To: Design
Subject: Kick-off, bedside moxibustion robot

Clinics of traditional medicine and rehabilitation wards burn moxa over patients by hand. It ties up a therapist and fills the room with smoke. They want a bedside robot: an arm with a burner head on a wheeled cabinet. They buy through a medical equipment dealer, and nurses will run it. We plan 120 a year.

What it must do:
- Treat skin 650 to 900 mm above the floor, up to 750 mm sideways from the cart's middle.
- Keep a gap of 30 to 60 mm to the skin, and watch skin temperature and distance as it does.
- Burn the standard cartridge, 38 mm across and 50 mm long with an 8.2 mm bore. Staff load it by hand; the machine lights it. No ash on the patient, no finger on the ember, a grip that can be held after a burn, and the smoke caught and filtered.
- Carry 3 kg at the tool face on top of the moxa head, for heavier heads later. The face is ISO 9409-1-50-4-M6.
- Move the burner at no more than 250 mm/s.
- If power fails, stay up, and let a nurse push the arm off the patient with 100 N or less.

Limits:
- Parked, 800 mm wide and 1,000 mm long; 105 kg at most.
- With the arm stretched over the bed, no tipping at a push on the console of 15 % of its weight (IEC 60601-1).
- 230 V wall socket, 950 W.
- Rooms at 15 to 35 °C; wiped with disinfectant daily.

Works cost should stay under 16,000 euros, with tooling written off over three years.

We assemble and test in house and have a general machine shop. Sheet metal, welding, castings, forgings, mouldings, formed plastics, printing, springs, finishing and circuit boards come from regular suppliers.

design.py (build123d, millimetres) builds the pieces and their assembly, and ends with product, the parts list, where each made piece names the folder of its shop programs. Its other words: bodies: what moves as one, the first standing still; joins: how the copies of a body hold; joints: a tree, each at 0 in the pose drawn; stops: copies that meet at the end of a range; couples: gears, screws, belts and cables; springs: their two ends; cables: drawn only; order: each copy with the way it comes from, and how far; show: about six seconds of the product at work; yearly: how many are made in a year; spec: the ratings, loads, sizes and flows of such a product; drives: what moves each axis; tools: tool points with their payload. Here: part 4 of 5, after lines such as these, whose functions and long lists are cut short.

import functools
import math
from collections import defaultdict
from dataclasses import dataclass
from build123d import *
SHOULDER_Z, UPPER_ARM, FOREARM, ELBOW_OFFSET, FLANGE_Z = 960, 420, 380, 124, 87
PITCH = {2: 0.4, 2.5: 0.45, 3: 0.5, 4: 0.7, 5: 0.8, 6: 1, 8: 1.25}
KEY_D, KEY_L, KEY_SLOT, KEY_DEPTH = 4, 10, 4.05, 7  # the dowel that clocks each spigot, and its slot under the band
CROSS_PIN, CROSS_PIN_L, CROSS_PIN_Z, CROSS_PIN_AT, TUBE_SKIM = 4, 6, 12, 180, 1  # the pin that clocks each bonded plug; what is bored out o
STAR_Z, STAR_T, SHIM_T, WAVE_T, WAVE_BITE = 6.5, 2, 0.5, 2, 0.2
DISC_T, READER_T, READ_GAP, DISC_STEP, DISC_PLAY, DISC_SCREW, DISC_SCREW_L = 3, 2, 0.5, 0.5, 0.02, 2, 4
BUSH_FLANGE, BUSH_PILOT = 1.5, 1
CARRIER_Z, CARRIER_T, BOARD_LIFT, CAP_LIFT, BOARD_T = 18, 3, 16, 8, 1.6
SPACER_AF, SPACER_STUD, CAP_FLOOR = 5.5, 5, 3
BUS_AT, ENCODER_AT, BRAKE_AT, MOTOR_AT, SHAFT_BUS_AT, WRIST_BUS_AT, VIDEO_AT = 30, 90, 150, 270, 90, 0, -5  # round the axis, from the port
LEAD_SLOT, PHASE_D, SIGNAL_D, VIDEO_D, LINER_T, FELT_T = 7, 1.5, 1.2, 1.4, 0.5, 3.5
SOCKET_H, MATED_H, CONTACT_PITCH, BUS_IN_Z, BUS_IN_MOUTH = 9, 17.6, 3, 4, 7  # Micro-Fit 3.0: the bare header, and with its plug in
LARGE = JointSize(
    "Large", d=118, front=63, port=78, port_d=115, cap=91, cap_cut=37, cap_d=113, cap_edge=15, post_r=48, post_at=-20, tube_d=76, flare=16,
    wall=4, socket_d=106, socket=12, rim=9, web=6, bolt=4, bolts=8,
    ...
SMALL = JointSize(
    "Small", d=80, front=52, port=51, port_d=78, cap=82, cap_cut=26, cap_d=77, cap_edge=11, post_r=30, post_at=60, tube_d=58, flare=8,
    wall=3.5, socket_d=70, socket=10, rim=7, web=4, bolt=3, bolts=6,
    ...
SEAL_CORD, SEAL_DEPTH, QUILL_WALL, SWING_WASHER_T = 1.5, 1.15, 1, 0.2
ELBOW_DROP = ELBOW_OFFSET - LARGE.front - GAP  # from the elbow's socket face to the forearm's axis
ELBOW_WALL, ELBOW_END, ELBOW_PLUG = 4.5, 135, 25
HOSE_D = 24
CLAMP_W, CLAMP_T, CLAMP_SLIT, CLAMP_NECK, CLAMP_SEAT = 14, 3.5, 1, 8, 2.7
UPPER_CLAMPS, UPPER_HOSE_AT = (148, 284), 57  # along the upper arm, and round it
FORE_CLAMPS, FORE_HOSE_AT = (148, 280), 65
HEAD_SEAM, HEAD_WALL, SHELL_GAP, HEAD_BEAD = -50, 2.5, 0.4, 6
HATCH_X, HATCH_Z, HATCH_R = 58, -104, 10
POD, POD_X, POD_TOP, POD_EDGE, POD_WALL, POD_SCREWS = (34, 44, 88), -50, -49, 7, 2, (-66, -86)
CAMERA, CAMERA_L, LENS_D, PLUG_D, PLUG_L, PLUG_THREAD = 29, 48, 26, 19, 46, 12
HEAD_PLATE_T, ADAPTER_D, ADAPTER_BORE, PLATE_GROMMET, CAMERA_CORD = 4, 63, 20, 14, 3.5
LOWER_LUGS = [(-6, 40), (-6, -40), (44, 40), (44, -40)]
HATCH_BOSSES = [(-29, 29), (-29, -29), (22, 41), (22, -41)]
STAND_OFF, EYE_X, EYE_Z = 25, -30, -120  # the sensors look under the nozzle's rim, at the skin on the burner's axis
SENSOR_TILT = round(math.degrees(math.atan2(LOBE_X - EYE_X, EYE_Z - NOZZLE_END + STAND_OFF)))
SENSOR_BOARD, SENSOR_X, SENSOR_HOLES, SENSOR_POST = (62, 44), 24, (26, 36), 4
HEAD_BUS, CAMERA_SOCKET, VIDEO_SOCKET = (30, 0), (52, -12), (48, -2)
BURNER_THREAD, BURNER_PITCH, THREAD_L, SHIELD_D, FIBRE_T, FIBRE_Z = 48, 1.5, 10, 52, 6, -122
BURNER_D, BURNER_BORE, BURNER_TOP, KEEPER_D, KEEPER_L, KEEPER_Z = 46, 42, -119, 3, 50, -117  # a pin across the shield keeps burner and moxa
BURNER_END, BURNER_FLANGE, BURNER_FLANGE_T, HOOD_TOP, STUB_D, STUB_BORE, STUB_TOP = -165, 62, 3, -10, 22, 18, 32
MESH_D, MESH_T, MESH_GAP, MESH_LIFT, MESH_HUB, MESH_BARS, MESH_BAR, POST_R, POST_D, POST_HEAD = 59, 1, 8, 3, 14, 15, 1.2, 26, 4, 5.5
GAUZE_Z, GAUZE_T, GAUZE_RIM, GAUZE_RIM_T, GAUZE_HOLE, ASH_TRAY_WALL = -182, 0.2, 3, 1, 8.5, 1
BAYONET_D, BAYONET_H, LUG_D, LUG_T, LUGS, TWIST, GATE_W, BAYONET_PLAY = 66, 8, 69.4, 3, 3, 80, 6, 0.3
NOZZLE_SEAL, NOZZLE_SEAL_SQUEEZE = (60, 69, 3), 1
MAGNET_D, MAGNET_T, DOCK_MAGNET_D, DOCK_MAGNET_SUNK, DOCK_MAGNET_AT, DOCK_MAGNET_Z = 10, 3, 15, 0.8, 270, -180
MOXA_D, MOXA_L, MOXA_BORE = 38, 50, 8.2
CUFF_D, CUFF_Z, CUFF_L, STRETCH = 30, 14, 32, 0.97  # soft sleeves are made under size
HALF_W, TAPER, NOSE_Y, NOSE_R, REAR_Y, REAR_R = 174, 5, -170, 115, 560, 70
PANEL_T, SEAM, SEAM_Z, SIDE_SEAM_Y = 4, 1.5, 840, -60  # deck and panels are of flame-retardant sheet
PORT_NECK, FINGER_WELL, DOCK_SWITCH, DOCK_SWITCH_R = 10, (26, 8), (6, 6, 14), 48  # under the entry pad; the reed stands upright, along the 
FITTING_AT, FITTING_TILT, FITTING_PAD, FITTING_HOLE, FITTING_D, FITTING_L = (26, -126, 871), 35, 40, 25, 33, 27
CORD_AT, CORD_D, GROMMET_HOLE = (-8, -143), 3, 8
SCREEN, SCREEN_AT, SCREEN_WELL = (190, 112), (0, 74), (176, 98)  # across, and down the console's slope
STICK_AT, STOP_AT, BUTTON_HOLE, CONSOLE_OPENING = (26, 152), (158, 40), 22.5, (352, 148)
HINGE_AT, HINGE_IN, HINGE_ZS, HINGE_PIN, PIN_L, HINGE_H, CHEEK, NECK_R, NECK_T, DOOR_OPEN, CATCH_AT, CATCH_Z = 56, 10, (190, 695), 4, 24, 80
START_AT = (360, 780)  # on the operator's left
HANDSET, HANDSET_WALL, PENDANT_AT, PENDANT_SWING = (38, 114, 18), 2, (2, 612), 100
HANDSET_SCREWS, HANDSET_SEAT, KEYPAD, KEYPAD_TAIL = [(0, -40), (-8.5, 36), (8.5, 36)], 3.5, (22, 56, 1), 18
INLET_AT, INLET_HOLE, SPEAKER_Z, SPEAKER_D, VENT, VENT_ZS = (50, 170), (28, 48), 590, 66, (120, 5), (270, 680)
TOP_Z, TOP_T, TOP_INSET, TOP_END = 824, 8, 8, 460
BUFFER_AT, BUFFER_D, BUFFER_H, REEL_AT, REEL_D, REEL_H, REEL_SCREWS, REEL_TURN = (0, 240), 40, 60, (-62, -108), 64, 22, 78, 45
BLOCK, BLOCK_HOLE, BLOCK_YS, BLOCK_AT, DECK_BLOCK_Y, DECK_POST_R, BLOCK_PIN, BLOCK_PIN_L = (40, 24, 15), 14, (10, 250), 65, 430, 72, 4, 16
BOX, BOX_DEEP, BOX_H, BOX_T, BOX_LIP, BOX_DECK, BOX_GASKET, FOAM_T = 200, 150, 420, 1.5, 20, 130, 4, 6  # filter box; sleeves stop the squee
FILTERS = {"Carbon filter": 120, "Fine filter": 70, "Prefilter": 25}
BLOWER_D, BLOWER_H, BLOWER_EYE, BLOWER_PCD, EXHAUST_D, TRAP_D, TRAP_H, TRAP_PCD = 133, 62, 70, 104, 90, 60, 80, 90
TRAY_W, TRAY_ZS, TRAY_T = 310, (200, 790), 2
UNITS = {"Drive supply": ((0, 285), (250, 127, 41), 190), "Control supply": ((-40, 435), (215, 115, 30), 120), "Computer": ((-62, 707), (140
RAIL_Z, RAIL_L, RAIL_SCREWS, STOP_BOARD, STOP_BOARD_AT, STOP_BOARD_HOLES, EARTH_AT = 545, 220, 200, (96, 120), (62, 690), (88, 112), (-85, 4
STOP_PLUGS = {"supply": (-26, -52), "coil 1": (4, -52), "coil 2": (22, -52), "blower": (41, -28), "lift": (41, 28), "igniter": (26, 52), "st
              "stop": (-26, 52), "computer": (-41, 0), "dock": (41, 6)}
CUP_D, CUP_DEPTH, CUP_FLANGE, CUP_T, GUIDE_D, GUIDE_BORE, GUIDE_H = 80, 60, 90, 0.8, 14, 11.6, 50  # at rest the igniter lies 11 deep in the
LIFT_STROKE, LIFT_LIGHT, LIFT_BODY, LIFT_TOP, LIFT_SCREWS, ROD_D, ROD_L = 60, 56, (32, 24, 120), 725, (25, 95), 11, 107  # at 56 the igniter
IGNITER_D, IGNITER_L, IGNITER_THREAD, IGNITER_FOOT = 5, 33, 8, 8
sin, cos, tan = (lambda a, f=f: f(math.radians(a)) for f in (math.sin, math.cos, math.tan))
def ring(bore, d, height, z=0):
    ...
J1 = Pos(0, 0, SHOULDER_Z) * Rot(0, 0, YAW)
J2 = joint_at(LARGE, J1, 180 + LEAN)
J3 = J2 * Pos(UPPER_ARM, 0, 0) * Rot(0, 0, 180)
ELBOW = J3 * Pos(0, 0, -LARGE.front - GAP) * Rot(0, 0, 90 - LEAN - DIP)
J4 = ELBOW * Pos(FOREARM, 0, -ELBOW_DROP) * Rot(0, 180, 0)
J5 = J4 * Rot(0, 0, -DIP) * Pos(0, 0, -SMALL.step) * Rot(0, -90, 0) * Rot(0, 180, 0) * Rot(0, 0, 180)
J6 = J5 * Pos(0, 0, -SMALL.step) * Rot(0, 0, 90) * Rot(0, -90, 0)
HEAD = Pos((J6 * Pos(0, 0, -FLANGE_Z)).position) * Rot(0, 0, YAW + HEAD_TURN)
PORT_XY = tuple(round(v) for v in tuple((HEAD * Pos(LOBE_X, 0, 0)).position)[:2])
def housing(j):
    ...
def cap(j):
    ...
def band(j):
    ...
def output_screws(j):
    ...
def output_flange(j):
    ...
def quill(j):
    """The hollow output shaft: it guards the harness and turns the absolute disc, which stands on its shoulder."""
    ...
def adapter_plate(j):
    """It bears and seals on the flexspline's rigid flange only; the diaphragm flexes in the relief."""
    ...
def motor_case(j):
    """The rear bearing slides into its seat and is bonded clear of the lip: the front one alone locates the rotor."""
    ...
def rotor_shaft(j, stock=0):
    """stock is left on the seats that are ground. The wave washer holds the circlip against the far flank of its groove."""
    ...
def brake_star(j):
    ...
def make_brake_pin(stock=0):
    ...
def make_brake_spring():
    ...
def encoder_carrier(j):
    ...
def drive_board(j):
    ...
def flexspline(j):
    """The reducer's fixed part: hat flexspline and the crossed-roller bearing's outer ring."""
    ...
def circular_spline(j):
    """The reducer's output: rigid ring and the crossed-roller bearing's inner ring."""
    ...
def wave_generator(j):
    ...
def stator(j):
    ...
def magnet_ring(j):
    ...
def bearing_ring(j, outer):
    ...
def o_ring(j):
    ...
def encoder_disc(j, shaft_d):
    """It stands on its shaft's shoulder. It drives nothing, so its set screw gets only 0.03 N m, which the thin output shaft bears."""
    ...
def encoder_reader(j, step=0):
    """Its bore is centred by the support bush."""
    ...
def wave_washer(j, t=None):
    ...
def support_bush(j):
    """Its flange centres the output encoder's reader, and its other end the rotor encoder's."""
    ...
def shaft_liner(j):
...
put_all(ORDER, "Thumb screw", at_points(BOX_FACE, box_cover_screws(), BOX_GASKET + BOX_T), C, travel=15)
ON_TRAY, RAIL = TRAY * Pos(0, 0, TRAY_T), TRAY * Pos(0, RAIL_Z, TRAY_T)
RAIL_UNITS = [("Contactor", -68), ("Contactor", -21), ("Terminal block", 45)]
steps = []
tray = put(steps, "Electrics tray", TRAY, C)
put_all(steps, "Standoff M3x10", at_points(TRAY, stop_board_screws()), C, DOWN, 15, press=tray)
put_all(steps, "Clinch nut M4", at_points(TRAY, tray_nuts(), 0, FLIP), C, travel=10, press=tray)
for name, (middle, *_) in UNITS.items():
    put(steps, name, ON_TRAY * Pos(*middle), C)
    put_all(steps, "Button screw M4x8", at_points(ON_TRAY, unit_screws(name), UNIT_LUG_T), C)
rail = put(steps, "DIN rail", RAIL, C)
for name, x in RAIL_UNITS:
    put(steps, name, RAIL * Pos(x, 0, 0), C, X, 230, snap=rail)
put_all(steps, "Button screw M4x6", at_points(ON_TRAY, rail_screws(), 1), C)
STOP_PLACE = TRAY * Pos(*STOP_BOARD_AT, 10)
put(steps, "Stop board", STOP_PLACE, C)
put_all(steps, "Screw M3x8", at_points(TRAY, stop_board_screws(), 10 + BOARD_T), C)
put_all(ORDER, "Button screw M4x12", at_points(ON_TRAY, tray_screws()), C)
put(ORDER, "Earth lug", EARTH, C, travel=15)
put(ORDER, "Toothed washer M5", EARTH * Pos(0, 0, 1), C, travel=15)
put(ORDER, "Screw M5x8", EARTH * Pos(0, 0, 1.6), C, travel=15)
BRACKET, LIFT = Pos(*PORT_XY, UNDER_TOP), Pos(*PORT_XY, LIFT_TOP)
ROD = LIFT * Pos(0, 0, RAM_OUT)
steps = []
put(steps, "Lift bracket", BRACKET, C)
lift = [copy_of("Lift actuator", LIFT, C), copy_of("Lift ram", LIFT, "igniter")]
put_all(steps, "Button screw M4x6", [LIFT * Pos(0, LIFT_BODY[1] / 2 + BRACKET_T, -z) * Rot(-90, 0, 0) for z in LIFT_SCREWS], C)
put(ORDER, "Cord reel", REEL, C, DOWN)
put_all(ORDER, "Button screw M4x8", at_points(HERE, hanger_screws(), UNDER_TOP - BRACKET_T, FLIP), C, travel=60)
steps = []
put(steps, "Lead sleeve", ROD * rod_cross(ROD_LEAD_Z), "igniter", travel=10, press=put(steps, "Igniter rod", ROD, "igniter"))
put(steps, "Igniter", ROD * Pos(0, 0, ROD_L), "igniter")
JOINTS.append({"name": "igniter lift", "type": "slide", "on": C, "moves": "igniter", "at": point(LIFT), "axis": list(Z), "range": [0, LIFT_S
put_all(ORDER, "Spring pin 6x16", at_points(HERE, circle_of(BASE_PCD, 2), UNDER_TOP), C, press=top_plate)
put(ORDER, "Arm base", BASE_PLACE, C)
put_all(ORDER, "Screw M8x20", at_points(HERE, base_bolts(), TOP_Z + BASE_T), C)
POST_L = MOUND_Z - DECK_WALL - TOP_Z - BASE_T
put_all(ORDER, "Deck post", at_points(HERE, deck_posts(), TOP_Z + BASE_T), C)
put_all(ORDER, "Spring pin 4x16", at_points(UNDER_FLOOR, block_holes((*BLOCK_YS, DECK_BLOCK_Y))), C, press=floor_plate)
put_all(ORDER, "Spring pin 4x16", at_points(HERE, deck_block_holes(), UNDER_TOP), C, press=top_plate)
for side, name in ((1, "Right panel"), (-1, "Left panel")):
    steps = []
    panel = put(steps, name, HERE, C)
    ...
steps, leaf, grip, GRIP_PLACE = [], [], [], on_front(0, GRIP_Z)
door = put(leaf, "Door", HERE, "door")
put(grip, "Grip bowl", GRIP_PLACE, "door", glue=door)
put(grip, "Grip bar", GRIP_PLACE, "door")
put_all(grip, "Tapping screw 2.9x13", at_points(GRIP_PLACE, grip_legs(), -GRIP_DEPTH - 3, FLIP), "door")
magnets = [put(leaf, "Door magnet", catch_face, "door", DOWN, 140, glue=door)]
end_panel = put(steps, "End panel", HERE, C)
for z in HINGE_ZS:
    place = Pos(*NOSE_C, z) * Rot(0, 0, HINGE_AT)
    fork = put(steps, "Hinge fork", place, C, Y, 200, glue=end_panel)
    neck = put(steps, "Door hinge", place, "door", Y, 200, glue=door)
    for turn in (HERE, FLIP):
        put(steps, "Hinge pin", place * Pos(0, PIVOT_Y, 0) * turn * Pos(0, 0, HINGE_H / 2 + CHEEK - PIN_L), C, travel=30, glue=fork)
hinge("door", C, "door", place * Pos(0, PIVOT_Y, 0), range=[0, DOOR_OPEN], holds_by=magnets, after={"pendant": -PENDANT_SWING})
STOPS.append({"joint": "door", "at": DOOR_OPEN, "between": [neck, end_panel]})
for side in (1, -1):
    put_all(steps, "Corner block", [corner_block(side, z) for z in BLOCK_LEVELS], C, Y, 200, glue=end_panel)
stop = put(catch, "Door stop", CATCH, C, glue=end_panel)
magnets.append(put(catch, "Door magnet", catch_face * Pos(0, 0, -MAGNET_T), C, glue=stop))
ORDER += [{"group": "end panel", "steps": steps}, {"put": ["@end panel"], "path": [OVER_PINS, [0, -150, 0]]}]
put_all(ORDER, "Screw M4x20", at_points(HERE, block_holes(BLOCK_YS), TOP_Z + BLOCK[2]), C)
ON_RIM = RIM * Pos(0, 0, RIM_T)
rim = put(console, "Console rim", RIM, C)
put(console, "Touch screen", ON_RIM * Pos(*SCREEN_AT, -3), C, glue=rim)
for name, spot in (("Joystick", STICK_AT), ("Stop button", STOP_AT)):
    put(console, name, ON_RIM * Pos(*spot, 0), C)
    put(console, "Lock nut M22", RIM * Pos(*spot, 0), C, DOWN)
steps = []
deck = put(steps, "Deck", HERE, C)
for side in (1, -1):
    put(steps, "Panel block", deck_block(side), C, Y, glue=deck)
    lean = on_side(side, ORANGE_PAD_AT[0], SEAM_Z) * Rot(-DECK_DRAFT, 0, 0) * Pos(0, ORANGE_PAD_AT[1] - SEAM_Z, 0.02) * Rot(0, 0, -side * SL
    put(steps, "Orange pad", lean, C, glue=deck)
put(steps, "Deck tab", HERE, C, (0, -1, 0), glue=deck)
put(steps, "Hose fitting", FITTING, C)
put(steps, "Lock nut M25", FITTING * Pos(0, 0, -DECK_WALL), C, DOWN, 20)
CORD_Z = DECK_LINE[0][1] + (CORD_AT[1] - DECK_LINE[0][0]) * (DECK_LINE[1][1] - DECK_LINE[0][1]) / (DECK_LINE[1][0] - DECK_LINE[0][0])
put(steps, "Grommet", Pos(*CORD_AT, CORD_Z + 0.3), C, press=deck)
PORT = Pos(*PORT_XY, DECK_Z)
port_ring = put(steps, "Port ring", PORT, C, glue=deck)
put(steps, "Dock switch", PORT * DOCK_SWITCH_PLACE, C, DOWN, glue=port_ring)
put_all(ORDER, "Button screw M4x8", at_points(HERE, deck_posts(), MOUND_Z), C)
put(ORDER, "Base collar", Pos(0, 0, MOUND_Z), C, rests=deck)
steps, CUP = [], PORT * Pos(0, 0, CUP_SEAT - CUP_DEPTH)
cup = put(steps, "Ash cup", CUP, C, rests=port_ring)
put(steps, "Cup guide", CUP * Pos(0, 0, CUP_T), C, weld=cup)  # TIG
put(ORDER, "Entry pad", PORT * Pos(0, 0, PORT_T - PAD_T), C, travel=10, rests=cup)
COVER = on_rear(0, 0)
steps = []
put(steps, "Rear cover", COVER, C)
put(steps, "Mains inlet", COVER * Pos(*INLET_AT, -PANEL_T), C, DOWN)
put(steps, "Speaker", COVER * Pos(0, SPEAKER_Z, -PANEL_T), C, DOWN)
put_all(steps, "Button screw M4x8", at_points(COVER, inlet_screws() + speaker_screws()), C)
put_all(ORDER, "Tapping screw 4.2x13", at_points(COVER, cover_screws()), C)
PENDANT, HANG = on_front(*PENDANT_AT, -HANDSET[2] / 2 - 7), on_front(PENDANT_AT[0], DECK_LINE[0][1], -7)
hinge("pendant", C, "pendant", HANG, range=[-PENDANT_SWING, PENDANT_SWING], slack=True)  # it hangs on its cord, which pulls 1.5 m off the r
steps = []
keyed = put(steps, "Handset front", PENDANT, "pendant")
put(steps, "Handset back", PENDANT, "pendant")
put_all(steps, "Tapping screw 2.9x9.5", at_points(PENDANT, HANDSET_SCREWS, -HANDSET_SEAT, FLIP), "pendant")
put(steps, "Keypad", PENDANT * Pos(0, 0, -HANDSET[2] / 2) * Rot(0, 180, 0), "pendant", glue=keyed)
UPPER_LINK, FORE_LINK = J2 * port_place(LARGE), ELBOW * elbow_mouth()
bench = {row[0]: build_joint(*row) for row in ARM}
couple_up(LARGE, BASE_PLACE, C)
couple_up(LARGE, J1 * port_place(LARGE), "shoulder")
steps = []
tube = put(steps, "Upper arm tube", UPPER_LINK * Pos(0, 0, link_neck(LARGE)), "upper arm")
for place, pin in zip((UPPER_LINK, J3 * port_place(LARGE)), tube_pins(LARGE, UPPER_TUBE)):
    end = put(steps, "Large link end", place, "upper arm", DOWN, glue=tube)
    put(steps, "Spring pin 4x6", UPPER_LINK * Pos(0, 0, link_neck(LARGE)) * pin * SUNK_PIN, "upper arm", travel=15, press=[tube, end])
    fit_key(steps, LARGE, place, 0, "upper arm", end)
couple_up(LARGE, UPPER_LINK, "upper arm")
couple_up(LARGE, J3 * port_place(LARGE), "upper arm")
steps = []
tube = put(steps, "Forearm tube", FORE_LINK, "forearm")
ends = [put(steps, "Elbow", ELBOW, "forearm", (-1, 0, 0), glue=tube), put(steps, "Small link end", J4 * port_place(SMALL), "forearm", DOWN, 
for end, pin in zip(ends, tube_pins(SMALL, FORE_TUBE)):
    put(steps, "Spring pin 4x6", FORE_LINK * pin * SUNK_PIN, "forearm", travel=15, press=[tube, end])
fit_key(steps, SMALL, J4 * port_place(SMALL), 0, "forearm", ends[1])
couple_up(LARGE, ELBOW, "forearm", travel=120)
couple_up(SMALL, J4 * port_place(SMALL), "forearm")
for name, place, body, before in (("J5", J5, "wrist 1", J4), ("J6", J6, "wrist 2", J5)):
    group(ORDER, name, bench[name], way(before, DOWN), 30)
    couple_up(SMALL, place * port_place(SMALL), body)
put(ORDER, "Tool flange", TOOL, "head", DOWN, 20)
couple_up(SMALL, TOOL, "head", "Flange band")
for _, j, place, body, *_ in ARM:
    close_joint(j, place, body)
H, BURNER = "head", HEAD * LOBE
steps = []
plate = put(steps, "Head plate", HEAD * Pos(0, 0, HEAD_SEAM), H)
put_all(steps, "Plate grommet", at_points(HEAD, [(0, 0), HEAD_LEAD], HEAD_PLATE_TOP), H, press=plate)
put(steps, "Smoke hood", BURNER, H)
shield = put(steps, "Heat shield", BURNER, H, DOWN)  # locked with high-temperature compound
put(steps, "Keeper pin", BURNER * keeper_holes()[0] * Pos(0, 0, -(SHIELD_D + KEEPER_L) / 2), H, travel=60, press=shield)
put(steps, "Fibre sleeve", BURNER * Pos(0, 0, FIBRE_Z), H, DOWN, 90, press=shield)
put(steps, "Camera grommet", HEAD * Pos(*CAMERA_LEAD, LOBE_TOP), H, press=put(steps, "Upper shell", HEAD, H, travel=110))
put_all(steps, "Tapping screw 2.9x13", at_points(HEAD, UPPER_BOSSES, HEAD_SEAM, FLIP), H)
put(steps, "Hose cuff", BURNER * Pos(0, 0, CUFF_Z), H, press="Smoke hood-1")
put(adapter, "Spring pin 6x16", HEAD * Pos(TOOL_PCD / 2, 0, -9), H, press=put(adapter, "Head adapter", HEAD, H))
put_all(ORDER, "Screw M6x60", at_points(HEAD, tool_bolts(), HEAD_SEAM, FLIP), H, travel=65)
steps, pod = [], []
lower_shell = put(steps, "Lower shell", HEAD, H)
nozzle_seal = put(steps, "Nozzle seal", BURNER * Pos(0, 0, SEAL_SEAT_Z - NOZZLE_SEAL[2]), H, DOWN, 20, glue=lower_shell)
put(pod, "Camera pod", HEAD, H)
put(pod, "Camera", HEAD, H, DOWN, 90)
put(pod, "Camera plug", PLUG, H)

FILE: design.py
group(steps, "camera", pod, way(HEAD, (-1, 0, 0)), 20)
put_all(steps, "Screw M3x12", [HEAD * place for place in pod_screws()], H, travel=15)
group(ORDER, "head bottom", steps, DOWN, 90)
put_all(ORDER, "Screw M3x8", at_points(HEAD, LOWER_LUGS, HEAD_SEAM - 4, FLIP), H, travel=85)
steps = []
put(steps, "Sensor hatch", HEAD, H)
steps.append({"put": [copy_of("Sensor board", HEAD * SENSORS * Pos(SENSOR_X, 0, 0), H)], "path": [way(HEAD * SENSORS, (0, 0, 4)), [0, 0, 60]]})
put_all(steps, "Tapping screw 2.9x9.5", at_points(HEAD * SENSORS, sensor_holes(), BOARD_T), H)
group(ORDER, "sensors", steps, DOWN, 120)
put_all(ORDER, "Tapping screw 2.9x13", at_points(HEAD, HATCH_BOSSES, HATCH_Z - 2.5, FLIP), H, travel=120)
steps, ash_tray, chamber, grate = [], [], [], []
nozzle = put(steps, "Nozzle", BURNER, "burner")
put(steps, "Dock magnet", BURNER * DOCK_MAGNET, "burner", travel=10, glue=nozzle)
gauze = put(ash_tray, "Ash gauze", BURNER * Pos(0, 0, GAUZE_Z), "burner", rests=nozzle)
tray_wall = put(ash_tray, "Ash tray", BURNER * Pos(0, 0, GAUZE_Z + GAUZE_RIM_T), "burner", weld=gauze)  # TIG, along the rim
group(steps, "ash tray", ash_tray, Z, 70)
burner = put(chamber, "Burner", BURNER, "burner", rests=tray_wall)
pins = put_all(chamber, "Guide post", at_points(BURNER, guide_posts(), MESH_Z + MESH_T), "mesh", travel=70)
coils = put_all(chamber, "Mesh spring", at_points(BURNER, guide_posts(), MESH_Z + MESH_T), "mesh", DOWN, 20)
mesh = put(grate, "Guard mesh", BURNER * Pos(0, 0, MESH_Z), "mesh")
put(grate, "Glow thimble", BURNER * Pos(0, 0, MESH_Z), "mesh", DOWN, 20, weld=mesh)  # TIG
group(chamber, "grate", grate, DOWN, 40)
put_all(chamber, "Lock nut M3", at_points(BURNER, guide_posts(), MESH_Z, FLIP), "mesh")
group(steps, "chamber", chamber, Z, 70)

put(steps, "Moxa", BURNER * Pos(0, 0, MESH_Z + MESH_T), "mesh", travel=70, rests=mesh)
ORDER += [{"group": "burner", "steps": steps}, {"put": ["@burner"], "turn": {"at": point(BURNER), "axis": list(DOWN), "angle": TWIST}, "from": list(DOWN), "travel": 20}]
# To reload, the nozzle is twisted off; burner and ash tray lift out of it
hinge("loading", H, "burner", BURNER * Pos(0, 0, BAYONET_TOP - LUG_T), DOWN, range=[0, TWIST], holds_by=[nozzle_seal, nozzle])
JOINTS.append({"name": "ash shake", "type": "slide", "on": "burner", "moves": "mesh", "at": point(BURNER, 0, 0, BURNER_END), "axis": list(Z), "range": [0, MESH_LIFT]})
STOPS += [{"joint": "loading", "at": end, "between": [nozzle, lower_shell]} for end in (0, TWIST)]
STOPS += [{"joint": "ash shake", "at": 0, "between": [pins[0], burner]}, {"joint": "ash shake", "at": MESH_LIFT, "between": [mesh, burner]}]
SPRINGS += [{"copy": coil, "from": ["mesh", point(BURNER, x, y, MESH_Z + MESH_T)], "to": ["burner", point(BURNER, x, y, BURNER_END)]} for coil, (x, y) in zip(coils, guide_posts())]

# ---- Hose clamps
EYES = []
for j, link, start, spots, angle, body, tube in ((LARGE, UPPER_LINK, LARGE.port, UPPER_CLAMPS, UPPER_HOSE_AT, "upper arm", "Upper arm tube-1"), (SMALL, FORE_LINK, ELBOW_END, FORE_CLAMPS, FORE_HOSE_AT, "forearm", "Forearm tube-1")):
    for along in spots:
        place = link * Pos(0, 0, along - start) * Rot(0, 0, angle)
        put(ORDER, f"{j.name} clamp back", place * FLIP, body, Y, 90, clamp=tube)
        put(ORDER, f"{j.name} hose clamp", place, body, Y, 90, clamp=tube)
        put_all(ORDER, "Tapping screw 2.9x9.5", [place * seat for seat in clamp_screws(j)], body, travel=90)
        EYES.append([[body, point(place, hose_offset(j), 0, z), way(place)] for z in (-CLAMP_W / 2 - 2, CLAMP_W / 2 + 2)])


# ---- Hose and cables
def loop(before, points, after):
    """A slack loop of hose through points, which move with the link that each one names."""
    p = [Vector(q) for q in (before[1], *(q for _, q in points), after[1])]
    return [[body, list(q), [round(v, 4) for v in ((b - a).normalized() + (c - b).normalized()).normalized()]] for (body, q), a, b, c in zip(points, p, p[1:], p[2:])]


# The base loop is 480 long: round the shoulder, at J1 = 140 and bent to three diameters, the hose needs 440
BASE_LOOP = [(C, (12, -202, 910)), (C, (1, -264, 900)), ("shoulder", (3, -307, 917)), ("shoulder", (24, -313, 960)), ("shoulder", (67, -245, 988)), ("upper arm", (89, -156, 999))]
ELBOW_LOOP = [("upper arm", (24, -256, 1256)), ("upper arm", (-24, -268, 1326)), ("forearm", (-43, -200, 1378)), ("forearm", (-28, -105, 1368))]
WRIST_LOOP = [("forearm", (38, 150, 1312)), ("forearm", (36, 226, 1372)), ("wrist 1", (50, 310, 1407)), ("wrist 2", (90, 352, 1355)), (H, (103, 305, 1282))]
hose_start, hose_end = [[C, point(FITTING, 0, 0, z), way(FITTING)] for z in (5, FITTING_L)], [[H, point(BURNER, 0, 0, z), list(DOWN)] for z in (CUFF_Z + CUFF_L, STUB_TOP + 3)]
cable(HOSE_D, [*hose_start, *loop(hose_start[1], BASE_LOOP, EYES[0][0]), *EYES[0], *EYES[1], *loop(EYES[1][1], ELBOW_LOOP, EYES[2][0]), *EYES[2], *EYES[3],
               *loop(EYES[3][1], WRIST_LOOP, hose_end[0]), *hose_end], "#8a877c plastic")
cable(HOSE_D, [[C, point(FITTING, 0, 0, -15), way(FITTING, DOWN)], [C, [HOSE_WAY[0] + 3, HOSE_WAY[1] + 9, TOP_Z - 4], list(DOWN)], [C, point(LID_PLACE, 0, 0, TRAP_H + 30), list(DOWN)],
               [C, point(LID_PLACE, 0, 0, TRAP_H + 4), list(DOWN)]], "#8a877c plastic")
# The harness, from drive to drive: each length is threaded with bare crimps, and then gets its plug housings
feed = run(C, HERE, [point(RAIL, RAIL_UNITS[2][1], 24, 27), (-RAIL_UNITS[2][1], 480, RAIL_Z + 24), (-127, 480, 612), (-127, 450, 803), (-90, 360, 803), (-20, 120, 770), (0, HARNESS_OFF, 770), (0, HARNESS_OFF, TOP_Z + 20)], 15)
cable(LARGE.bus_d, feed + backward(through_shaft("J1")))
cable(LARGE.bus_d, out_of_port(LARGE, J1, "shoulder", LARGE.port + 2) + backward(through_shaft("J2")))
cable(LARGE.bus_d, out_of_port(LARGE, J2, "upper arm", LARGE.port + 40) + backward(out_of_port(LARGE, J3, "upper arm", LARGE.port + 40)))
round_elbow = lambda y: run("forearm", ELBOW, [(0, y, -15), (0, y, -ELBOW_DROP), (ELBOW_END, y, -ELBOW_DROP)], 35)
cable(SMALL.bus_d, through_shaft("J3", WRIST_BUS_AT) + round_elbow(HARNESS_OFF) + backward(out_of_port(SMALL, J4, "forearm", SMALL.port + 30)))
for before, after, beyond in (("J4", J5, "wrist 1"), ("J5", J6, "wrist 2")):
    cable(SMALL.bus_d, through_shaft(before) + backward(out_of_port(SMALL, after, beyond, SMALL.port + 4)))


def onto_sensors(x, y, z):
    """Down the head's axis, then down the sensor board's slope, z above its underside, to a socket at x."""
    corner = (z * sin(SENSOR_TILT) - EYE_X) / cos(SENSOR_TILT)
    return [(0, y, 10), point(SENSORS, corner, y, z), point(SENSORS, x, y, z)]


cable(SMALL.bus_d, through_shaft("J6") + run(H, HEAD, onto_sensors(HEAD_BUS[0], HARNESS_OFF, BOARD_T + BUS_IN_Z), 12))
camera_bend, camera_end = (point(SENSORS, CAMERA_SOCKET[0] + ahead, CAMERA_SOCKET[1], BOARD_T + 2) for ahead in (13, 2))
lead(CAMERA_CORD, [(POD_MID, 0, POD_TOP + PLUG_L + 14), (POD_MID, 0, 30), (-30, -52, 34), (30, -56, 40), (56, -48, 76), (*CAMERA_LEAD, 76), (*CAMERA_LEAD, 0), (*HEAD_LEAD, -30), (*HEAD_LEAD, camera_bend[2]), camera_bend, camera_end], H, HEAD)


# The cabinet's wiring
def terminal(name, along):
    """A point in the step of a unit on the tray."""
    (x, y), (length, _, height), *_ = UNITS[name]
    return point(ON_TRAY, x + length / 2 - 8, y + along, height / 2)


def rail_terminal(k, side, shift=0):
    return point(RAIL, RAIL_UNITS[k][1] + shift, 24 * side, 36 if k < 2 else 27)


def plug(name):
    return point(STOP_PLACE, *STOP_PLUGS[name], BOARD_T + 7)


def rise(start, y):
    """A wire leaves its terminal toward the rear."""
    return [start, (start[0], y, start[2])]


def wire(d, start, end, y, finish="black rubber"):
    lead(d, rise(start, y) + rise(end, y)[::-1], finish=finish)


inlet = lambda x, z: point(COVER, INLET_AT[0] + x, INLET_AT[1] + z, -PANEL_T - 55)
for x, name in ((8, "Drive supply"), (-8, "Control supply")):  # live, neutral and earth
    end = terminal(name, -30)
    lead(5, [*rise(inlet(x, 12), 480 - x), (end[0], 480 - x, 218), *rise(end, 480 - x)[::-1]], finish="grey rubber")
lead(3, [*rise(inlet(0, -16), EARTH_AT[1]), (EARTH_AT[0] + 20, EARTH_AT[1], FLOOR_TOP + 2), (EARTH_AT[0] + 4, EARTH_AT[1], FLOOR_TOP + 2)], finish="#9bbf30 rubber")
wire(3.5, terminal("Drive supply", 40), rail_terminal(1, -1), 500, "red rubber")
wire(3.5, rail_terminal(1, 1), rail_terminal(0, 1), 485, "red rubber")
wire(3.5, rail_terminal(0, -1), rail_terminal(2, -1, -22), 490, "red rubber")
wire(3.5, terminal("Drive supply", 24), rail_terminal(2, -1, 22), 480, "blue rubber")
for along, shift, finish in ((6, -12, "red rubber"), (-6, 12, "blue rubber")):
    wire(3, terminal("Brake chopper", along), rail_terminal(2, 1, shift), 522 + along, finish)
wire(5, terminal("Control supply", 30), plug("supply"), 510)
for k in (0, 1):
    wire(3, plug(f"coil {k + 1}"), rail_terminal(k, 1, 14), 494 + 5 * k)
wire(4, plug("computer"), terminal("Computer", -28), 480)
wire(3, terminal("Computer", -42), rail_terminal(2, 1, -22), 474, "#6b3fa0 rubber")  # CAN
lead(2.5, [*rise(terminal("Computer", -52), 516), (0, 516, SPEAKER_Z), point(COVER, 0, SPEAKER_Z, -PANEL_T - 28)])
for d, start, y, spot, depth in ((4, plug("stop"), 486, STOP_AT, -34), (5, terminal("Computer", 16), 496, SCREEN_AT, -25), (3, terminal("Computer", 2), 510, STICK_AT, -34)):
    lead(d, [*rise(start, y), (start[0], y, TOP_Z + 20), point(ON_RIM, *spot, depth - 30), point(ON_RIM, *spot, depth)])
OVER_TRAY = (TRAY_ZS[1] + UNDER_TOP) / 2
over = lambda start, y=460: [*rise(start, y), (start[0], y, OVER_TRAY), (start[0], 380, OVER_TRAY)]
lead(3, [*over(plug("start")), point(on_side(1, *START_AT), 0, 0, -60), point(on_side(1, *START_AT), 0, 0, -34)])
lead(3, [*rise(plug("blower"), 465), (-168, 465, plug("blower")[2]), (-168, 465, 180), (-168, 150, 180), point(FLOOR_PLACE * BOX_LEAD, 0, 0, 58), point(FLOOR_PLACE * BOX_LEAD, 0, 0, 32 - BOX_DEEP / 2 - BOX_T)])
lead(3, [*rise(plug("lift"), 455), (-160, 455, plug("lift")[2]), (-160, PORT_XY[1], 580), point(LIFT, 0, 0, -LIFT_BODY[2] - 25), point(LIFT, 0, 0, -LIFT_BODY[2])])
for x in (-0.9, 0.9):
    cable(1.6, run(C, Pos(x, 0, 0), [*over(plug("igniter")), point(ROD, -40, -70, 40), point(ROD, -40, -70, -40), point(ROD, 0, -36, -40)], 12)
          + run("igniter", ROD * Pos(x, 0, 0), [(0, -30, -10), (0, -30, ROD_LEAD_Z), (0, 0, ROD_LEAD_Z), (0, 0, ROD_L - IGNITER_FOOT)], 4.8), "white rubber")
dock = point(PORT * DOCK_SWITCH_PLACE, 0, 0, -DOCK_SWITCH[2])
lead(2.5, [*rise(plug("dock"), 474), (plug("dock")[0], 474, TOP_Z + 10), (plug("dock")[0], 430, TOP_Z + 10), (*dock[:2], TOP_Z + 10), dock])
video_feed = run(C, HERE, [*over(terminal("Computer", 40), 476), (12, 120, 780), (0, -video_off(LARGE), 780), (0, -video_off(LARGE), TOP_Z + 20)], 10)
up_the_arm = ["upper arm", point(J2, UPPER_ARM / 2, 0, LARGE.bus_d), way(J2, X)]
cable(VIDEO_D, [*video_feed, *backward(video_through("J1", 2)), *backward(video_through("J2", 40)), up_the_arm, *video_through("J3", 40), *round_elbow(-video_off(LARGE)), *video_through("J4", 30),
                *video_through("J5", 4), *video_through("J6", 4), *run(H, HEAD, onto_sensors(*VIDEO_SOCKET, BOARD_T + 1.5), 3 * VIDEO_D)], "blue rubber")
TO_KEYPAD = [(0, HANDSET[1] / 2 + 4, 0), (0, KEYPAD_TAIL, 0), (0, KEYPAD_TAIL, -HANDSET[2] / 2)]
lead(CORD_D, [*over(plug("pendant")), (REEL_AT[0], 100, OVER_TRAY), (REEL_AT[0], REEL_AT[1] + REEL_D / 2, OVER_TRAY)], finish="white rubber")
cable(CORD_D, run(C, HERE, [(REEL_AT[0] + REEL_D / 2, REEL_AT[1], OVER_TRAY), (-4, REEL_AT[1] - 8, OVER_TRAY), (-4, REEL_AT[1] - 12, 835), (*CORD_AT, 838), (*CORD_AT, CORD_Z + 14), (PENDANT_AT[0], NOSE_Y - 7, CORD_Z + 6), point(HANG)], 9)
      + run("pendant", PENDANT, TO_KEYPAD, 9), "white rubber")


# ---------------------------------------------------------------- Pieces that share a pattern
def make_large_housing():
    return housing(LARGE)


def make_large_cap():
    return cap(LARGE)


def make_large_band():
    return band(LARGE)


def make_large_output_flange():
    return output_flange(LARGE)


def make_large_output_shaft():
    return quill(LARGE)


def make_large_adapter_plate():
    return adapter_plate(LARGE)


def make_large_motor_case():
    return motor_case(LARGE)


def make_large_rotor_shaft():
    return rotor_shaft(LARGE)


def make_large_brake_star():
    return brake_star(LARGE)


def make_large_encoder_carrier():
    return encoder_carrier(LARGE)


def make_large_drive_board():
    return drive_board(LARGE)


def make_large_link_end():
    return link_end(LARGE)


def make_large_hose_clamp():
    return hose_clamp(LARGE, True)


def make_large_clamp_back():
    return hose_clamp(LARGE, False)


def make_small_housing():
    return housing(SMALL)


def make_small_cap():
    return cap(SMALL)


def make_small_band():
    return band(SMALL)


def make_small_output_flange():
    return output_flange(SMALL)


def make_small_output_shaft():
    return quill(SMALL)


def make_small_adapter_plate():
    return adapter_plate(SMALL)


def make_small_motor_case():
    return motor_case(SMALL)


def make_small_rotor_shaft():
    return rotor_shaft(SMALL)


def make_small_brake_star():
    return brake_star(SMALL)


def make_small_encoder_carrier():
    return encoder_carrier(SMALL)


def make_small_drive_board():
    return drive_board(SMALL)


def make_small_link_end():
    return link_end(SMALL)


def make_small_hose_clamp():
    return hose_clamp(SMALL, True)


def make_small_clamp_back():
    return hose_clamp(SMALL, False)


def make_upper_arm_tube():
    return link_tube(LARGE, UPPER_TUBE)


def make_forearm_tube():
    return link_tube(SMALL, FORE_TUBE)


def make_right_panel():
    return side_panel(1)


def make_left_panel():
    return side_panel(-1)


def make_handset_front():
    return handset_shell(True)


def make_handset_back():
    return handset_shell(False)


def make_upright():
    return upright(False)


def make_rear_upright():
    return upright(True)


def make_filter_cover():
    return box_cover(BOX_T, False)


def make_filter_gasket():
    return box_cover(FOAM_T, True)


def make_cup_guide():
    return ring(GUIDE_BORE, GUIDE_D, GUIDE_H)


def copies(piece, shape):
    return [place * shape for place in PLACES[piece]]


if __name__ == "__main__":
    assembly = Compound(children=[
        *copies("Large housing", make_large_housing()),  # Large housing
        *copies("Large cap", make_large_cap()),  # Large cap
        *copies("Large band", make_large_band()),  # Large band
        *copies("Large output flange", make_large_output_flange()),  # Large output flange
        *copies("Large output shaft", make_large_output_shaft()),  # Large output shaft
        *copies("Large adapter plate", make_large_adapter_plate()),  # Large adapter plate
        *copies("Large motor case", make_large_motor_case()),  # Large motor case
        *copies("Large rotor shaft", make_large_rotor_shaft()),  # Large rotor shaft
        *copies("Large brake star", make_large_brake_star()),  # Large brake star
        *copies("Large encoder carrier", make_large_encoder_carrier()),  # Large encoder carrier
        *copies("Large drive board", make_large_drive_board()),  # Large drive board
        *copies("Large link end", make_large_link_end()),  # Large link end
        *copies("Large hose clamp", make_large_hose_clamp()),  # Large hose clamp
        *copies("Large clamp back", make_large_clamp_back()),  # Large clamp back
        *copies("Small housing", make_small_housing()),  # Small housing
        *copies("Small cap", make_small_cap()),  # Small cap
        *copies("Small band", make_small_band()),  # Small band
        *copies("Small output flange", make_small_output_flange()),  # Small output flange
        *copies("Small output shaft", make_small_output_shaft()),  # Small output shaft
        *copies("Small adapter plate", make_small_adapter_plate()),  # Small adapter plate
        *copies("Small motor case", make_small_motor_case()),  # Small motor case
        *copies("Small rotor shaft", make_small_rotor_shaft()),  # Small rotor shaft
        *copies("Small brake star", make_small_brake_star()),  # Small brake star
        *copies("Small encoder carrier", make_small_encoder_carrier()),  # Small encoder carrier
        *copies("Small drive board", make_small_drive_board()),  # Small drive board
        *copies("Small link end", make_small_link_end()),  # Small link end
        *copies("Small hose clamp", make_small_hose_clamp()),  # Small hose clamp
        *copies("Small clamp back", make_small_clamp_back()),  # Small clamp back
        *copies("Flange band", make_small_band()),  # Flange band
        *copies("Brake pin", make_brake_pin()),  # Brake pin
        *copies("Brake spring", make_brake_spring()),  # Brake spring
        *copies("Arm base", make_arm_base()),  # Arm base
        *copies("Elbow", make_elbow()),  # Elbow
        *copies("Upper arm tube", make_upper_arm_tube()),  # Upper arm tube
        *copies("Forearm tube", make_forearm_tube()),  # Forearm tube
        *copies("Tool flange", make_tool_flange()),  # Tool flange
        *copies("Upper shell", make_upper_shell()),  # Upper shell
        *copies("Lower shell", make_lower_shell()),  # Lower shell
        *copies("Sensor hatch", make_sensor_hatch()),  # Sensor hatch
        *copies("Sensor board", make_sensor_board()),  # Sensor board
        *copies("Camera pod", make_camera_pod()),  # Camera pod
        *copies("Head adapter", make_head_adapter()),  # Head adapter
        *copies("Head plate", make_head_plate()),  # Head plate
        *copies("Smoke hood", make_smoke_hood()),  # Smoke hood
        *copies("Heat shield", make_heat_shield()),  # Heat shield
        *copies("Burner", make_burner()),  # Burner
        *copies("Nozzle", make_nozzle()),  # Nozzle
        *copies("Guard mesh", make_guard_mesh()),  # Guard mesh
        *copies("Glow thimble", make_glow_thimble()),  # Glow thimble
        *copies("Ash tray", make_ash_tray()),  # Ash tray
        *copies("Guide post", make_guide_post()),  # Guide post
        *copies("Mesh spring", make_mesh_spring()),  # Mesh spring
        *copies("Deck", make_deck()),  # Deck

        *copies("Console rim", make_console_rim()),  # Console rim
        *copies("Base collar", make_base_collar()),  # Base collar
        *copies("Port ring", make_port_ring()),  # Port ring
        *copies("Entry pad", make_entry_pad()),  # Entry pad
        *copies("Right panel", make_right_panel()),  # Right panel
        *copies("Left panel", make_left_panel()),  # Left panel
        *copies("End panel", make_end_panel()),  # End panel
        *copies("Door", make_door()),  # Door
        *copies("Rear cover", make_rear_cover()),  # Rear cover
        *copies("Grip bowl", make_grip_bowl()),  # Grip bowl
        *copies("Grip bar", make_grip_bar()),  # Grip bar
        *copies("Orange pad", make_orange_pad()),  # Orange pad
        *copies("Orange strip", make_orange_strip()),  # Orange strip
        *copies("Handset front", make_handset_front()),  # Handset front
        *copies("Handset back", make_handset_back()),  # Handset back
        *copies("Holder", make_holder()),  # Holder
        *copies("Lap strip", make_lap_strip()),  # Lap strip
        *copies("Deck tab", make_deck_tab()),  # Deck tab
        *copies("Panel block", make_panel_block()),  # Panel block
        *copies("Corner block", make_corner_block()),  # Corner block
        *copies("Door hinge", make_door_hinge()),  # Door hinge
        *copies("Hinge fork", make_hinge_fork()),  # Hinge fork
        *copies("Door stop", make_door_stop()),  # Door stop
        *copies("Floor plate", make_floor_plate()),  # Floor plate
        *copies("Top plate", make_top_plate()),  # Top plate
        *copies("Upright", make_upright()),  # Upright
        *copies("Rear upright", make_rear_upright()),  # Rear upright
        *copies("Filter box", make_filter_box()),  # Filter box
        *copies("Filter deck", make_box_deck()),  # Filter deck
        *copies("Filter lid", make_box_lid()),  # Filter lid
        *copies("Filter cover", make_filter_cover()),  # Filter cover
        *copies("Filter gasket", make_filter_gasket()),  # Filter gasket
        *copies("Electrics tray", make_tray()),  # Electrics tray
        *copies("Stop board", make_stop_board()),  # Stop board
        *copies("Ash cup", make_ash_cup()),  # Ash cup
        *copies("Cup guide", make_cup_guide()),  # Cup guide
        *copies("Lift bracket", make_lift_bracket()),  # Lift bracket
        *copies("Igniter rod", make_igniter_rod()),  # Igniter rod
        *copies("Large flexspline", flexspline(LARGE)),  # Large flexspline
        *copies("Large circular spline", circular_spline(LARGE)),  # Large circular spline
        *copies("Large wave generator", wave_generator(LARGE)),  # Large wave generator
        *copies("Large stator", stator(LARGE)),  # Large stator
        *copies("Large magnet ring", magnet_ring(LARGE)),  # Large magnet ring
        *copies("Large bearing inner ring", bearing_ring(LARGE, False)),  # Large bearing inner ring
        *copies("Large bearing outer ring", bearing_ring(LARGE, True)),  # Large bearing outer ring
        *copies("Large O-ring", o_ring(LARGE)),  # Large O-ring
        *copies("Large shim", ring(LARGE.tail_d + 0.1, LARGE.clutch[0], SHIM_T)),  # Large shim
        *copies("Large wave washer", wave_washer(LARGE)),  # Large wave washer
        *copies("Swing wave washer", wave_washer(LARGE, SWING_WASHER_T)),  # Swing wave washer
        *copies("Large circlip", circlip(LARGE)),  # Large circlip
        *copies("Large rotor encoder disc", encoder_disc(LARGE, LARGE.tail_d)),  # Large rotor encoder disc
        *copies("Large rotor encoder reader", encoder_reader(LARGE)),  # Large rotor encoder reader
        *copies("Large output encoder disc", encoder_disc(LARGE, LARGE.quill_d)),  # Large output encoder disc
        *copies("Large output encoder reader", encoder_reader(LARGE, BUSH_FLANGE)),  # Large output encoder reader
        *copies("Large support bush", support_bush(LARGE)),  # Large support bush
        *copies("Large felt ring", ring(LARGE.quill_d + 0.2, LARGE.bearing[0] - 1, FELT_T)),  # Large felt ring
        *copies("Large shaft liner", shaft_liner(LARGE)),  # Large shaft liner
        *copies("Small flexspline", flexspline(SMALL)),  # Small flexspline
        *copies("Small circular spline", circular_spline(SMALL)),  # Small circular spline
        *copies("Small wave generator", wave_generator(SMALL)),  # Small wave generator
        *copies("Small stator", stator(SMALL)),  # Small stator
        *copies("Small magnet ring", magnet_ring(SMALL)),  # Small magnet ring
        *copies("Small bearing inner ring", bearing_ring(SMALL, False)),  # Small bearing inner ring
        *copies("Small bearing outer ring", bearing_ring(SMALL, True)),  # Small bearing outer ring
        *copies("Small O-ring", o_ring(SMALL)),  # Small O-ring
        *copies("Small shim", ring(SMALL.tail_d + 0.1, SMALL.clutch[0], SHIM_T)),  # Small shim
        *copies("Small wave washer", wave_washer(SMALL)),  # Small wave washer
        *copies("Small circlip", circlip(SMALL)),  # Small circlip
        *copies("Small rotor encoder disc", encoder_disc(SMALL, SMALL.tail_d)),  # Small rotor encoder disc
        *copies("Small rotor encoder reader", encoder_reader(SMALL)),  # Small rotor encoder reader
        *copies("Small output encoder disc", encoder_disc(SMALL, SMALL.quill_d)),  # Small output encoder disc
        *copies("Small output encoder reader", encoder_reader(SMALL, BUSH_FLANGE)),  # Small output encoder reader
        *copies("Small support bush", support_bush(SMALL)),  # Small support bush
        *copies("Small felt ring", ring(SMALL.quill_d + 0.2, SMALL.bearing[0] - 1, FELT_T)),  # Small felt ring
        *copies("Small shaft liner", shaft_liner(SMALL)),  # Small shaft liner
        *copies("Brake solenoid", make_solenoid()),  # Brake solenoid
        *copies("Brake plunger", make_plunger()),  # Brake plunger
        *copies("Spacer 18", spacer(CARRIER_Z)),  # Spacer 18
        *copies("Spacer 16", spacer(BOARD_LIFT)),  # Spacer 16
        *copies("Spacer 8", spacer(CAP_LIFT)),  # Spacer 8
        *copies("Deck post", spacer(POST_L, 4, 7)),  # Deck post
        *copies("Screw M3x8", cap_screw(3, 8)),  # Screw M3x8
        *copies("Screw M3x10", cap_screw(3, 10)),  # Screw M3x10
        *copies("Screw M3x12", cap_screw(3, 12)),  # Screw M3x12
        *copies("Screw M3x30", cap_screw(3, 30)),  # Screw M3x30
        *copies("Screw M4x14", cap_screw(4, 14)),  # Screw M4x14
        *copies("Screw M4x20", cap_screw(4, 20)),  # Screw M4x20
        *copies("Screw M4x45", cap_screw(4, 45)),  # Screw M4x45
        *copies("Screw M5x8", cap_screw(5, 8)),  # Screw M5x8
        *copies("Screw M6x60", cap_screw(6, 60)),  # Screw M6x60
        *copies("Screw M8x20", cap_screw(8, 20)),  # Screw M8x20
        *copies("Button screw M4x6", button_screw(4, 6)),  # Button screw M4x6
        *copies("Button screw M4x8", button_screw(4, 8)),  # Button screw M4x8
        *copies("Button screw M4x12", button_screw(4, 12)),  # Button screw M4x12
        *copies("Button screw M6x10", button_screw(6, 10)),  # Button screw M6x10
        *copies("Sunk screw M3x10", sunk_screw(3, 10)),  # Sunk screw M3x10
        *copies("Tapping screw 2.9x9.5", tapping_screw(2.9, 9.5)),  # Tapping screw 2.9x9.5
        *copies("Tapping screw 2.9x13", tapping_screw(2.9, 13)),  # Tapping screw 2.9x13
        *copies("Tapping screw 4.2x13", tapping_screw(4.2, 13)),  # Tapping screw 4.2x13
        *copies("Set screw M2x4", screw(DISC_SCREW, DISC_SCREW_L, [(DISC_SCREW / 2, 0)], 0.9)),  # Set screw M2x4
        *copies("Lock nut M3", make_nut()),  # Lock nut M3
        *copies("Spring pin 6x16", spring_pin(6, 16)),  # Spring pin 6x16
        *copies("Spring pin 4x16", spring_pin(BLOCK_PIN, BLOCK_PIN_L)),  # Spring pin 4x16
        *copies("Spring pin 4x6", spring_pin(CROSS_PIN, CROSS_PIN_L)),  # Spring pin 4x6
        *copies("Keeper pin", spring_pin(KEEPER_D, KEEPER_L)),  # Keeper pin
        *copies("Dowel 4x10", plain_pin(KEY_D, KEY_L)),  # Dowel 4x10
        *copies("Clinch nut M4", make_clinch_nut()),  # Clinch nut M4
        *copies("Hardened clinch nut M4", make_clinch_nut()),  # Hardened clinch nut M4
        *copies("Standoff M3x10", ring(3, 4.2, 10)),  # Standoff M3x10
        *copies("Rivet nut M4", make_rivet_nut()),  # Rivet nut M4
        *copies("Deck buffer", make_deck_buffer()),  # Deck buffer
        *copies("Bumper", make_bumper()),  # Bumper
        *copies("Cord reel", make_cord_reel()),  # Cord reel
        *copies("Gasket sleeve", ring(4.3, 8, BOX_GASKET)),  # Gasket sleeve
        *copies("Trap O-ring", make_trap_ring()),  # Trap O-ring
        *copies("Thumb screw", make_thumb_screw()),  # Thumb screw
        *copies("Hinge pin", plain_pin(HINGE_PIN, PIN_L)),  # Hinge pin
        *copies("Door magnet", plain_pin(MAGNET_D, MAGNET_T)),  # Door magnet
        *copies("Dock magnet", plain_pin(DOCK_MAGNET_D, MAGNET_T)),  # Dock magnet
        *copies("Dock switch", make_dock_switch()),  # Dock switch
        *copies("Toothed washer M5", ring(5.3, 10, 0.6)),  # Toothed washer M5
        *copies("Plate grommet", grommet(HEAD_PLATE_T, PLATE_GROMMET, 9)),  # Plate grommet
        *copies("Camera grommet", grommet(HEAD_WALL, cord=CAMERA_CORD)),  # Camera grommet
        *copies("Lead sleeve", ring(4, ROD_CROSS + 0.1, 2.5, -2.5)),  # Lead sleeve
        *copies("Earth lug", ring(5.3, 10, 1)),  # Earth lug
        *copies("Castor plate", make_castor_plate()),  # Castor plate
        *copies("Castor fork", make_castor_fork()),  # Castor fork
        *copies("Castor wheel", make_castor_wheel()),  # Castor wheel
        *copies("Carbon filter", filter_pack(FILTERS["Carbon filter"])),  # Carbon filter
        *copies("Fine filter", filter_pack(FILTERS["Fine filter"])),  # Fine filter
        *copies("Prefilter", filter_pack(FILTERS["Prefilter"])),  # Prefilter
        *copies("Blower", make_blower()),  # Blower
        *copies("Tar trap", make_tar_trap()),  # Tar trap
        *copies("Drive supply", unit("Drive supply")),  # Drive supply
        *copies("Control supply", unit("Control supply")),  # Control supply
        *copies("Brake chopper", unit("Brake chopper")),  # Brake chopper
        *copies("Computer", unit("Computer")),  # Computer
        *copies("DIN rail", make_din_rail()),  # DIN rail
        *copies("Contactor", rail_unit(45, 60)),  # Contactor
        *copies("Terminal block", rail_unit(70, 45)),  # Terminal block
        *copies("Mains inlet", make_inlet()),  # Mains inlet
        *copies("Speaker", make_speaker()),  # Speaker
        *copies("Lift actuator", make_lift_case()),  # Lift actuator
        *copies("Lift ram", make_lift_ram()),  # Lift ram
        *copies("Igniter", make_igniter()),  # Igniter
        *copies("Touch screen", make_screen()),  # Touch screen
        *copies("Joystick", panel_unit([(15, 0), (15, 3, -1), (11, 5), (12.5, 9, -1.5), (8, 13), (9.5, 17, -1.5), (5, 22), (5, 26), (8, 30, -4), (8, 43, -6), (0, 43)])),  # Joystick
        *copies("Stop button", panel_unit([(15, 0), (15, 7), (9, 7), (9, 15), (19, 17, -2), (19, 27, -7), (0, 29)])),  # Stop button
        *copies("Start button", panel_unit([(15, 0), (15, 2.5, -1.5), (11.5, 2.5), (11.5, 1.8), (0, 1.8)])),  # Start button
        *copies("Lock nut M22", lock_nut(22, 28)),  # Lock nut M22
        *copies("Lock nut M25", lock_nut(FITTING_HOLE, 31)),  # Lock nut M25
        *copies("Hose fitting", make_hose_fitting()),  # Hose fitting
        *copies("Box grommet", grommet(BOX_T)),  # Box grommet
        *copies("Grommet", grommet(PANEL_T)),  # Grommet
        *copies("Hose cuff", make_hose_cuff()),  # Hose cuff
        *copies("Keypad", make_keypad()),  # Keypad
        *copies("Camera", make_camera()),  # Camera
        *copies("Camera plug", make_camera_plug()),  # Camera plug
        *copies("Fibre sleeve", ring(STRETCH * SHIELD_D, SHIELD_D + 2 * FIBRE_T, HEAD_SEAM - FIBRE_Z - 1)),  # Fibre sleeve
        *copies("Ash gauze", make_ash_gauze()),  # Ash gauze
        *copies("Nozzle seal", ring(*NOZZLE_SEAL)),  # Nozzle seal
        *copies("Moxa", ring(MOXA_BORE, MOXA_D, MOXA_L)),  # Moxa
    ])


WHITE, GREY, DARK, ORANGE, FRAME_GREY = "#efe9da paint", "#7d7a70 paint", "#4a4943 paint", "#d9691e paint", "#b9b6ad paint"


def thread(male, d, start, end, pitch=None, at=(0, 0)):
    return {"male": male, "d": d, "pitch": pitch or PITCH[d], "from": [*at, start], "to": [*at, end]}


def tapped(points, d, z, depth):
    return [thread(False, d, z, z + depth, at=at) for at in points]


def spacer_threads(length, d=3):
    return [thread(True, d, 0, -SPACER_STUD * d / 3), thread(False, d, length, length - 2.2 * d)]


def disc_threads(j, shaft_d):
    return [{"male": False, "d": DISC_SCREW, "pitch": PITCH[DISC_SCREW], "from": [j.encoder_d / 2, 0, DISC_T / 2], "to": [(shaft_d - DISC_STEP) / 2, 0, DISC_T / 2]}]


def made(name, material, finish, **more):
    return name, {"folder": name.lower().replace(" ", "_"), "material": material, "finish": finish, **more}


def bought(name, what, finish=None, grams=None, **more):
    return name, {key: value for key, value in {"bought": what, "finish": finish, "grams": grams, **more}.items() if value}


PIECES = dict([
    made("Large housing", "aluminium A356", WHITE),
    made("Large cap", "PC-ABS", "#7d7a70 plastic"),
    made("Large band", "ABS", "#efe9da plastic", flexible=True),
    made("Large output flange", "aluminium 6061-T6", "aluminium"),
    made("Large output shaft", "aluminium 6061-T6", "aluminium"),
    made("Large adapter plate", "aluminium 6061-T6", "aluminium"),
    made("Large motor case", "aluminium 6061-T6", "aluminium"),
    made("Large rotor shaft", "steel C45", "blackened steel"),
    made("Large brake star", "steel C45", "blackened steel"),
    made("Large encoder carrier", "aluminium 5052-H32", "aluminium"),
    made("Large drive board", "FR4", "green plastic"),
    made("Large link end", "aluminium 6061-T6", WHITE),
    made("Large hose clamp", "PA12", WHITE),
    made("Large clamp back", "PA12", WHITE),
    made("Small housing", "aluminium A356", WHITE),
    made("Small cap", "PC-ABS", "#7d7a70 plastic"),
    made("Small band", "ABS", "#efe9da plastic", flexible=True),
    made("Small output flange", "aluminium 6061-T6", "aluminium"),
    made("Small output shaft", "aluminium 6061-T6", "aluminium"),
    made("Small adapter plate", "aluminium 6061-T6", "aluminium"),
    made("Small motor case", "aluminium 6061-T6", "aluminium"),
    made("Small rotor shaft", "steel C45", "blackened steel"),
    made("Small brake star", "steel C45", "blackened steel"),
    made("Small encoder carrier", "aluminium 5052-H32", "aluminium"),
    made("Small drive board", "FR4", "green plastic"),
    made("Small link end", "aluminium 6061-T6", WHITE),
    made("Small hose clamp", "PA12", WHITE),
    made("Small clamp back", "PA12", WHITE),
    made("Flange band", "ABS", "#b4b2ac plastic", flexible=True, folder="small_band"),
    made("Brake pin", "steel C45", "blackened steel"),
    made("Brake spring", "spring steel", "steel"),
    made("Arm base", "aluminium 6061-T6", "aluminium"),
    made("Elbow", "aluminium A356", WHITE),
    made("Upper arm tube", "aluminium 6061-T6", WHITE),
    made("Forearm tube", "aluminium 6061-T6", WHITE),
    made("Tool flange", "aluminium 6061-T6", "aluminium"),
    made("Upper shell", "PA12", WHITE),
    made("Lower shell", "PA12", DARK),
    made("Sensor hatch", "PA12", DARK),
    made("Sensor board", "FR4", "green plastic"),
    made("Camera pod", "PA12", DARK),
    made("Head adapter", "aluminium 6061-T6", "aluminium"),
    made("Head plate", "aluminium 5052-H32", "aluminium"),
    made("Smoke hood", "aluminium 6061-T6", "aluminium", threads=[thread(True, BURNER_THREAD, HEAD_PLATE_TOP - THREAD_RELIEF, HEAD_SEAM - THREAD_L, BURNER_PITCH)]),
    made("Heat shield", "stainless steel 304", "stainless steel", threads=[thread(False, BURNER_THREAD, HEAD_SEAM, HEAD_SEAM - THREAD_L - 3, BURNER_PITCH)]),
    made("Burner", "stainless steel 304", "stainless steel"),
    made("Nozzle", "phenolic laminate", "#383833 paint"),
    made("Guard mesh", "stainless steel 304", "stainless steel"),
    made("Glow thimble", "stainless steel 304", "stainless steel"),
    made("Ash tray", "stainless steel 304", "stainless steel"),
    made("Guide post", "stainless steel 304", "stainless steel"),
    made("Mesh spring", "stainless steel 316", "stainless steel"),
    made("Deck", "ABS", WHITE),
    made("Console rim", "ABS", GREY),
    made("Base collar", "PA12", GREY),
    made("Port ring", "PA12", DARK),
    made("Entry pad", "silicone", "#3c3b38 rubber"),
    made("Right panel", "ABS", WHITE),
    made("Left panel", "ABS", WHITE),
    made("End panel", "ABS", WHITE),
    made("Door", "ABS", WHITE),
    made("Rear cover", "ABS", WHITE),
    made("Grip bowl", "PA12", WHITE),
    made("Grip bar", "PA12", GREY),
    made("Orange pad", "PA12", ORANGE),
    made("Orange strip", "ABS", "#d9691e plastic"),
    made("Handset front", "PA12", WHITE),
    made("Handset back", "PA12", WHITE),
    made("Holder", "PA12", WHITE),
    made("Lap strip", "ABS", "white plastic"),
    made("Deck tab", "PA12", "white plastic"),
    made("Panel block", "ABS", "white plastic"),
    made("Corner block", "PA12", "white plastic"),
    made("Door hinge", "PA12", "white plastic"),
    made("Hinge fork", "PA12", "white plastic"),
    made("Door stop", "PA12", "white plastic"),
    made("Floor plate", "mild steel S235", FRAME_GREY),
    made("Top plate", "mild steel S235", FRAME_GREY),
    made("Upright", "mild steel S235", FRAME_GREY),
    made("Rear upright", "mild steel S235", FRAME_GREY),
    made("Filter box", "stainless steel 304", "stainless steel"),
    made("Filter deck", "stainless steel 304", "stainless steel"),
    made("Filter lid", "stainless steel 304", "stainless steel"),
    made("Filter cover", "stainless steel 304", "stainless steel"),
    made("Filter gasket", "foam", "black rubber"),
    made("Electrics tray", "galvanised steel DX51D", "zinc steel"),
    made("Stop board", "FR4", "green plastic"),
    made("Ash cup", "stainless steel 304", "stainless steel"),
    made("Cup guide", "stainless steel 304", "stainless steel"),
    made("Lift bracket", "galvanised steel DX51D", "zinc steel"),
    made("Igniter rod", "stainless steel 304", "stainless steel"),
    bought("Large flexspline", "strain wave reducer SHG-25-100 with sealed crossed roller bearing and its O-rings", "steel", 740),
    bought("Large circular spline", "strain wave reducer SHG-25-100 with sealed crossed roller bearing and its O-rings", "steel", 560, threads=tapped(output_screws(LARGE), LARGE.bolt, LARGE.out_z, 2.5 * LARGE.bolt)),
    bought("Large wave generator", "strain wave reducer SHG-25-100 with sealed crossed roller bearing and its O-rings", "steel", 140),
    bought("Large stator", "frameless motor 76 x 30, 48 V 400 W, 1.5 N m", "copper", 520),
    bought("Large magnet ring", "frameless motor 76 x 30, 48 V 400 W, 1.5 N m", "blackened steel", 130),
    bought("Large bearing inner ring", "BEARING 6805"),
    bought("Large bearing outer ring", "BEARING 6805"),
    bought("Large O-ring", "O-ring 92 x 1.5, NBR", "black rubber", material="rubber NBR"),
    bought("Large shim", "DIN 988 shim ring 22 x 30 x 0.5", "steel"),
    bought("Large wave washer", "nested wave washer 22 x 30, three turns of 0.25, free height 3.0, 300 N at 2.0", "blackened steel", material="spring steel", flexible=True),
    bought("Swing wave washer", "wave washer 22 x 30 x 0.2, free height 3.3, 65 N at 2.0", "blackened steel", material="spring steel", flexible=True),
    bought("Large circlip", "DIN 471 circlip 22", "blackened steel", material="spring steel", flexible=True),
    bought("Large rotor encoder disc", "capacitive incremental ring encoder 42, 5 V", "black plastic", 6, threads=disc_threads(LARGE, LARGE.tail_d)),
    bought("Large rotor encoder reader", "capacitive incremental ring encoder 42, 5 V", "green plastic", 4),
    bought("Large output encoder disc", "capacitive absolute ring encoder 42, 19 bit, 5 V", "black plastic", 7, threads=disc_threads(LARGE, LARGE.quill_d)),
    bought("Large output encoder reader", "capacitive absolute ring encoder 42, 19 bit, 5 V", "green plastic", 4),
    bought("Large support bush", "polymer flange bearing 16 x 18 x 5", "beige plastic", material="acetal (POM)"),
    bought("Large felt ring", "felt ring 16 x 24 x 3.5", "white plastic", material="felt"),
    bought("Large shaft liner", "nylon tube 13.8 x 0.5, flared at one end", "white plastic", material="PA12"),
    bought("Small flexspline", "strain wave reducer SHG-14-100 with sealed crossed roller bearing and its O-rings", "steel", 210),
    bought("Small circular spline", "strain wave reducer SHG-14-100 with sealed crossed roller bearing and its O-rings", "steel", 150, threads=tapped(output_screws(SMALL), SMALL.bolt, SMALL.out_z, 2.5 * SMALL.bolt)),
    bought("Small wave generator", "strain wave reducer SHG-14-100 with sealed crossed roller bearing and its O-rings", "steel", 40),
    bought("Small stator", "frameless motor 50 x 26, 48 V 100 W, 0.3 N m", "copper", 190),
    bought("Small magnet ring", "frameless motor 50 x 26, 48 V 100 W, 0.3 N m", "blackened steel", 45),
    bought("Small bearing inner ring", "BEARING 6802"),
    bought("Small bearing outer ring", "BEARING 6802"),
    bought("Small O-ring", "O-ring 55 x 1.5, NBR", "black rubber", material="rubber NBR"),
    bought("Small shim", "DIN 988 shim ring 13 x 19 x 0.5", "steel"),
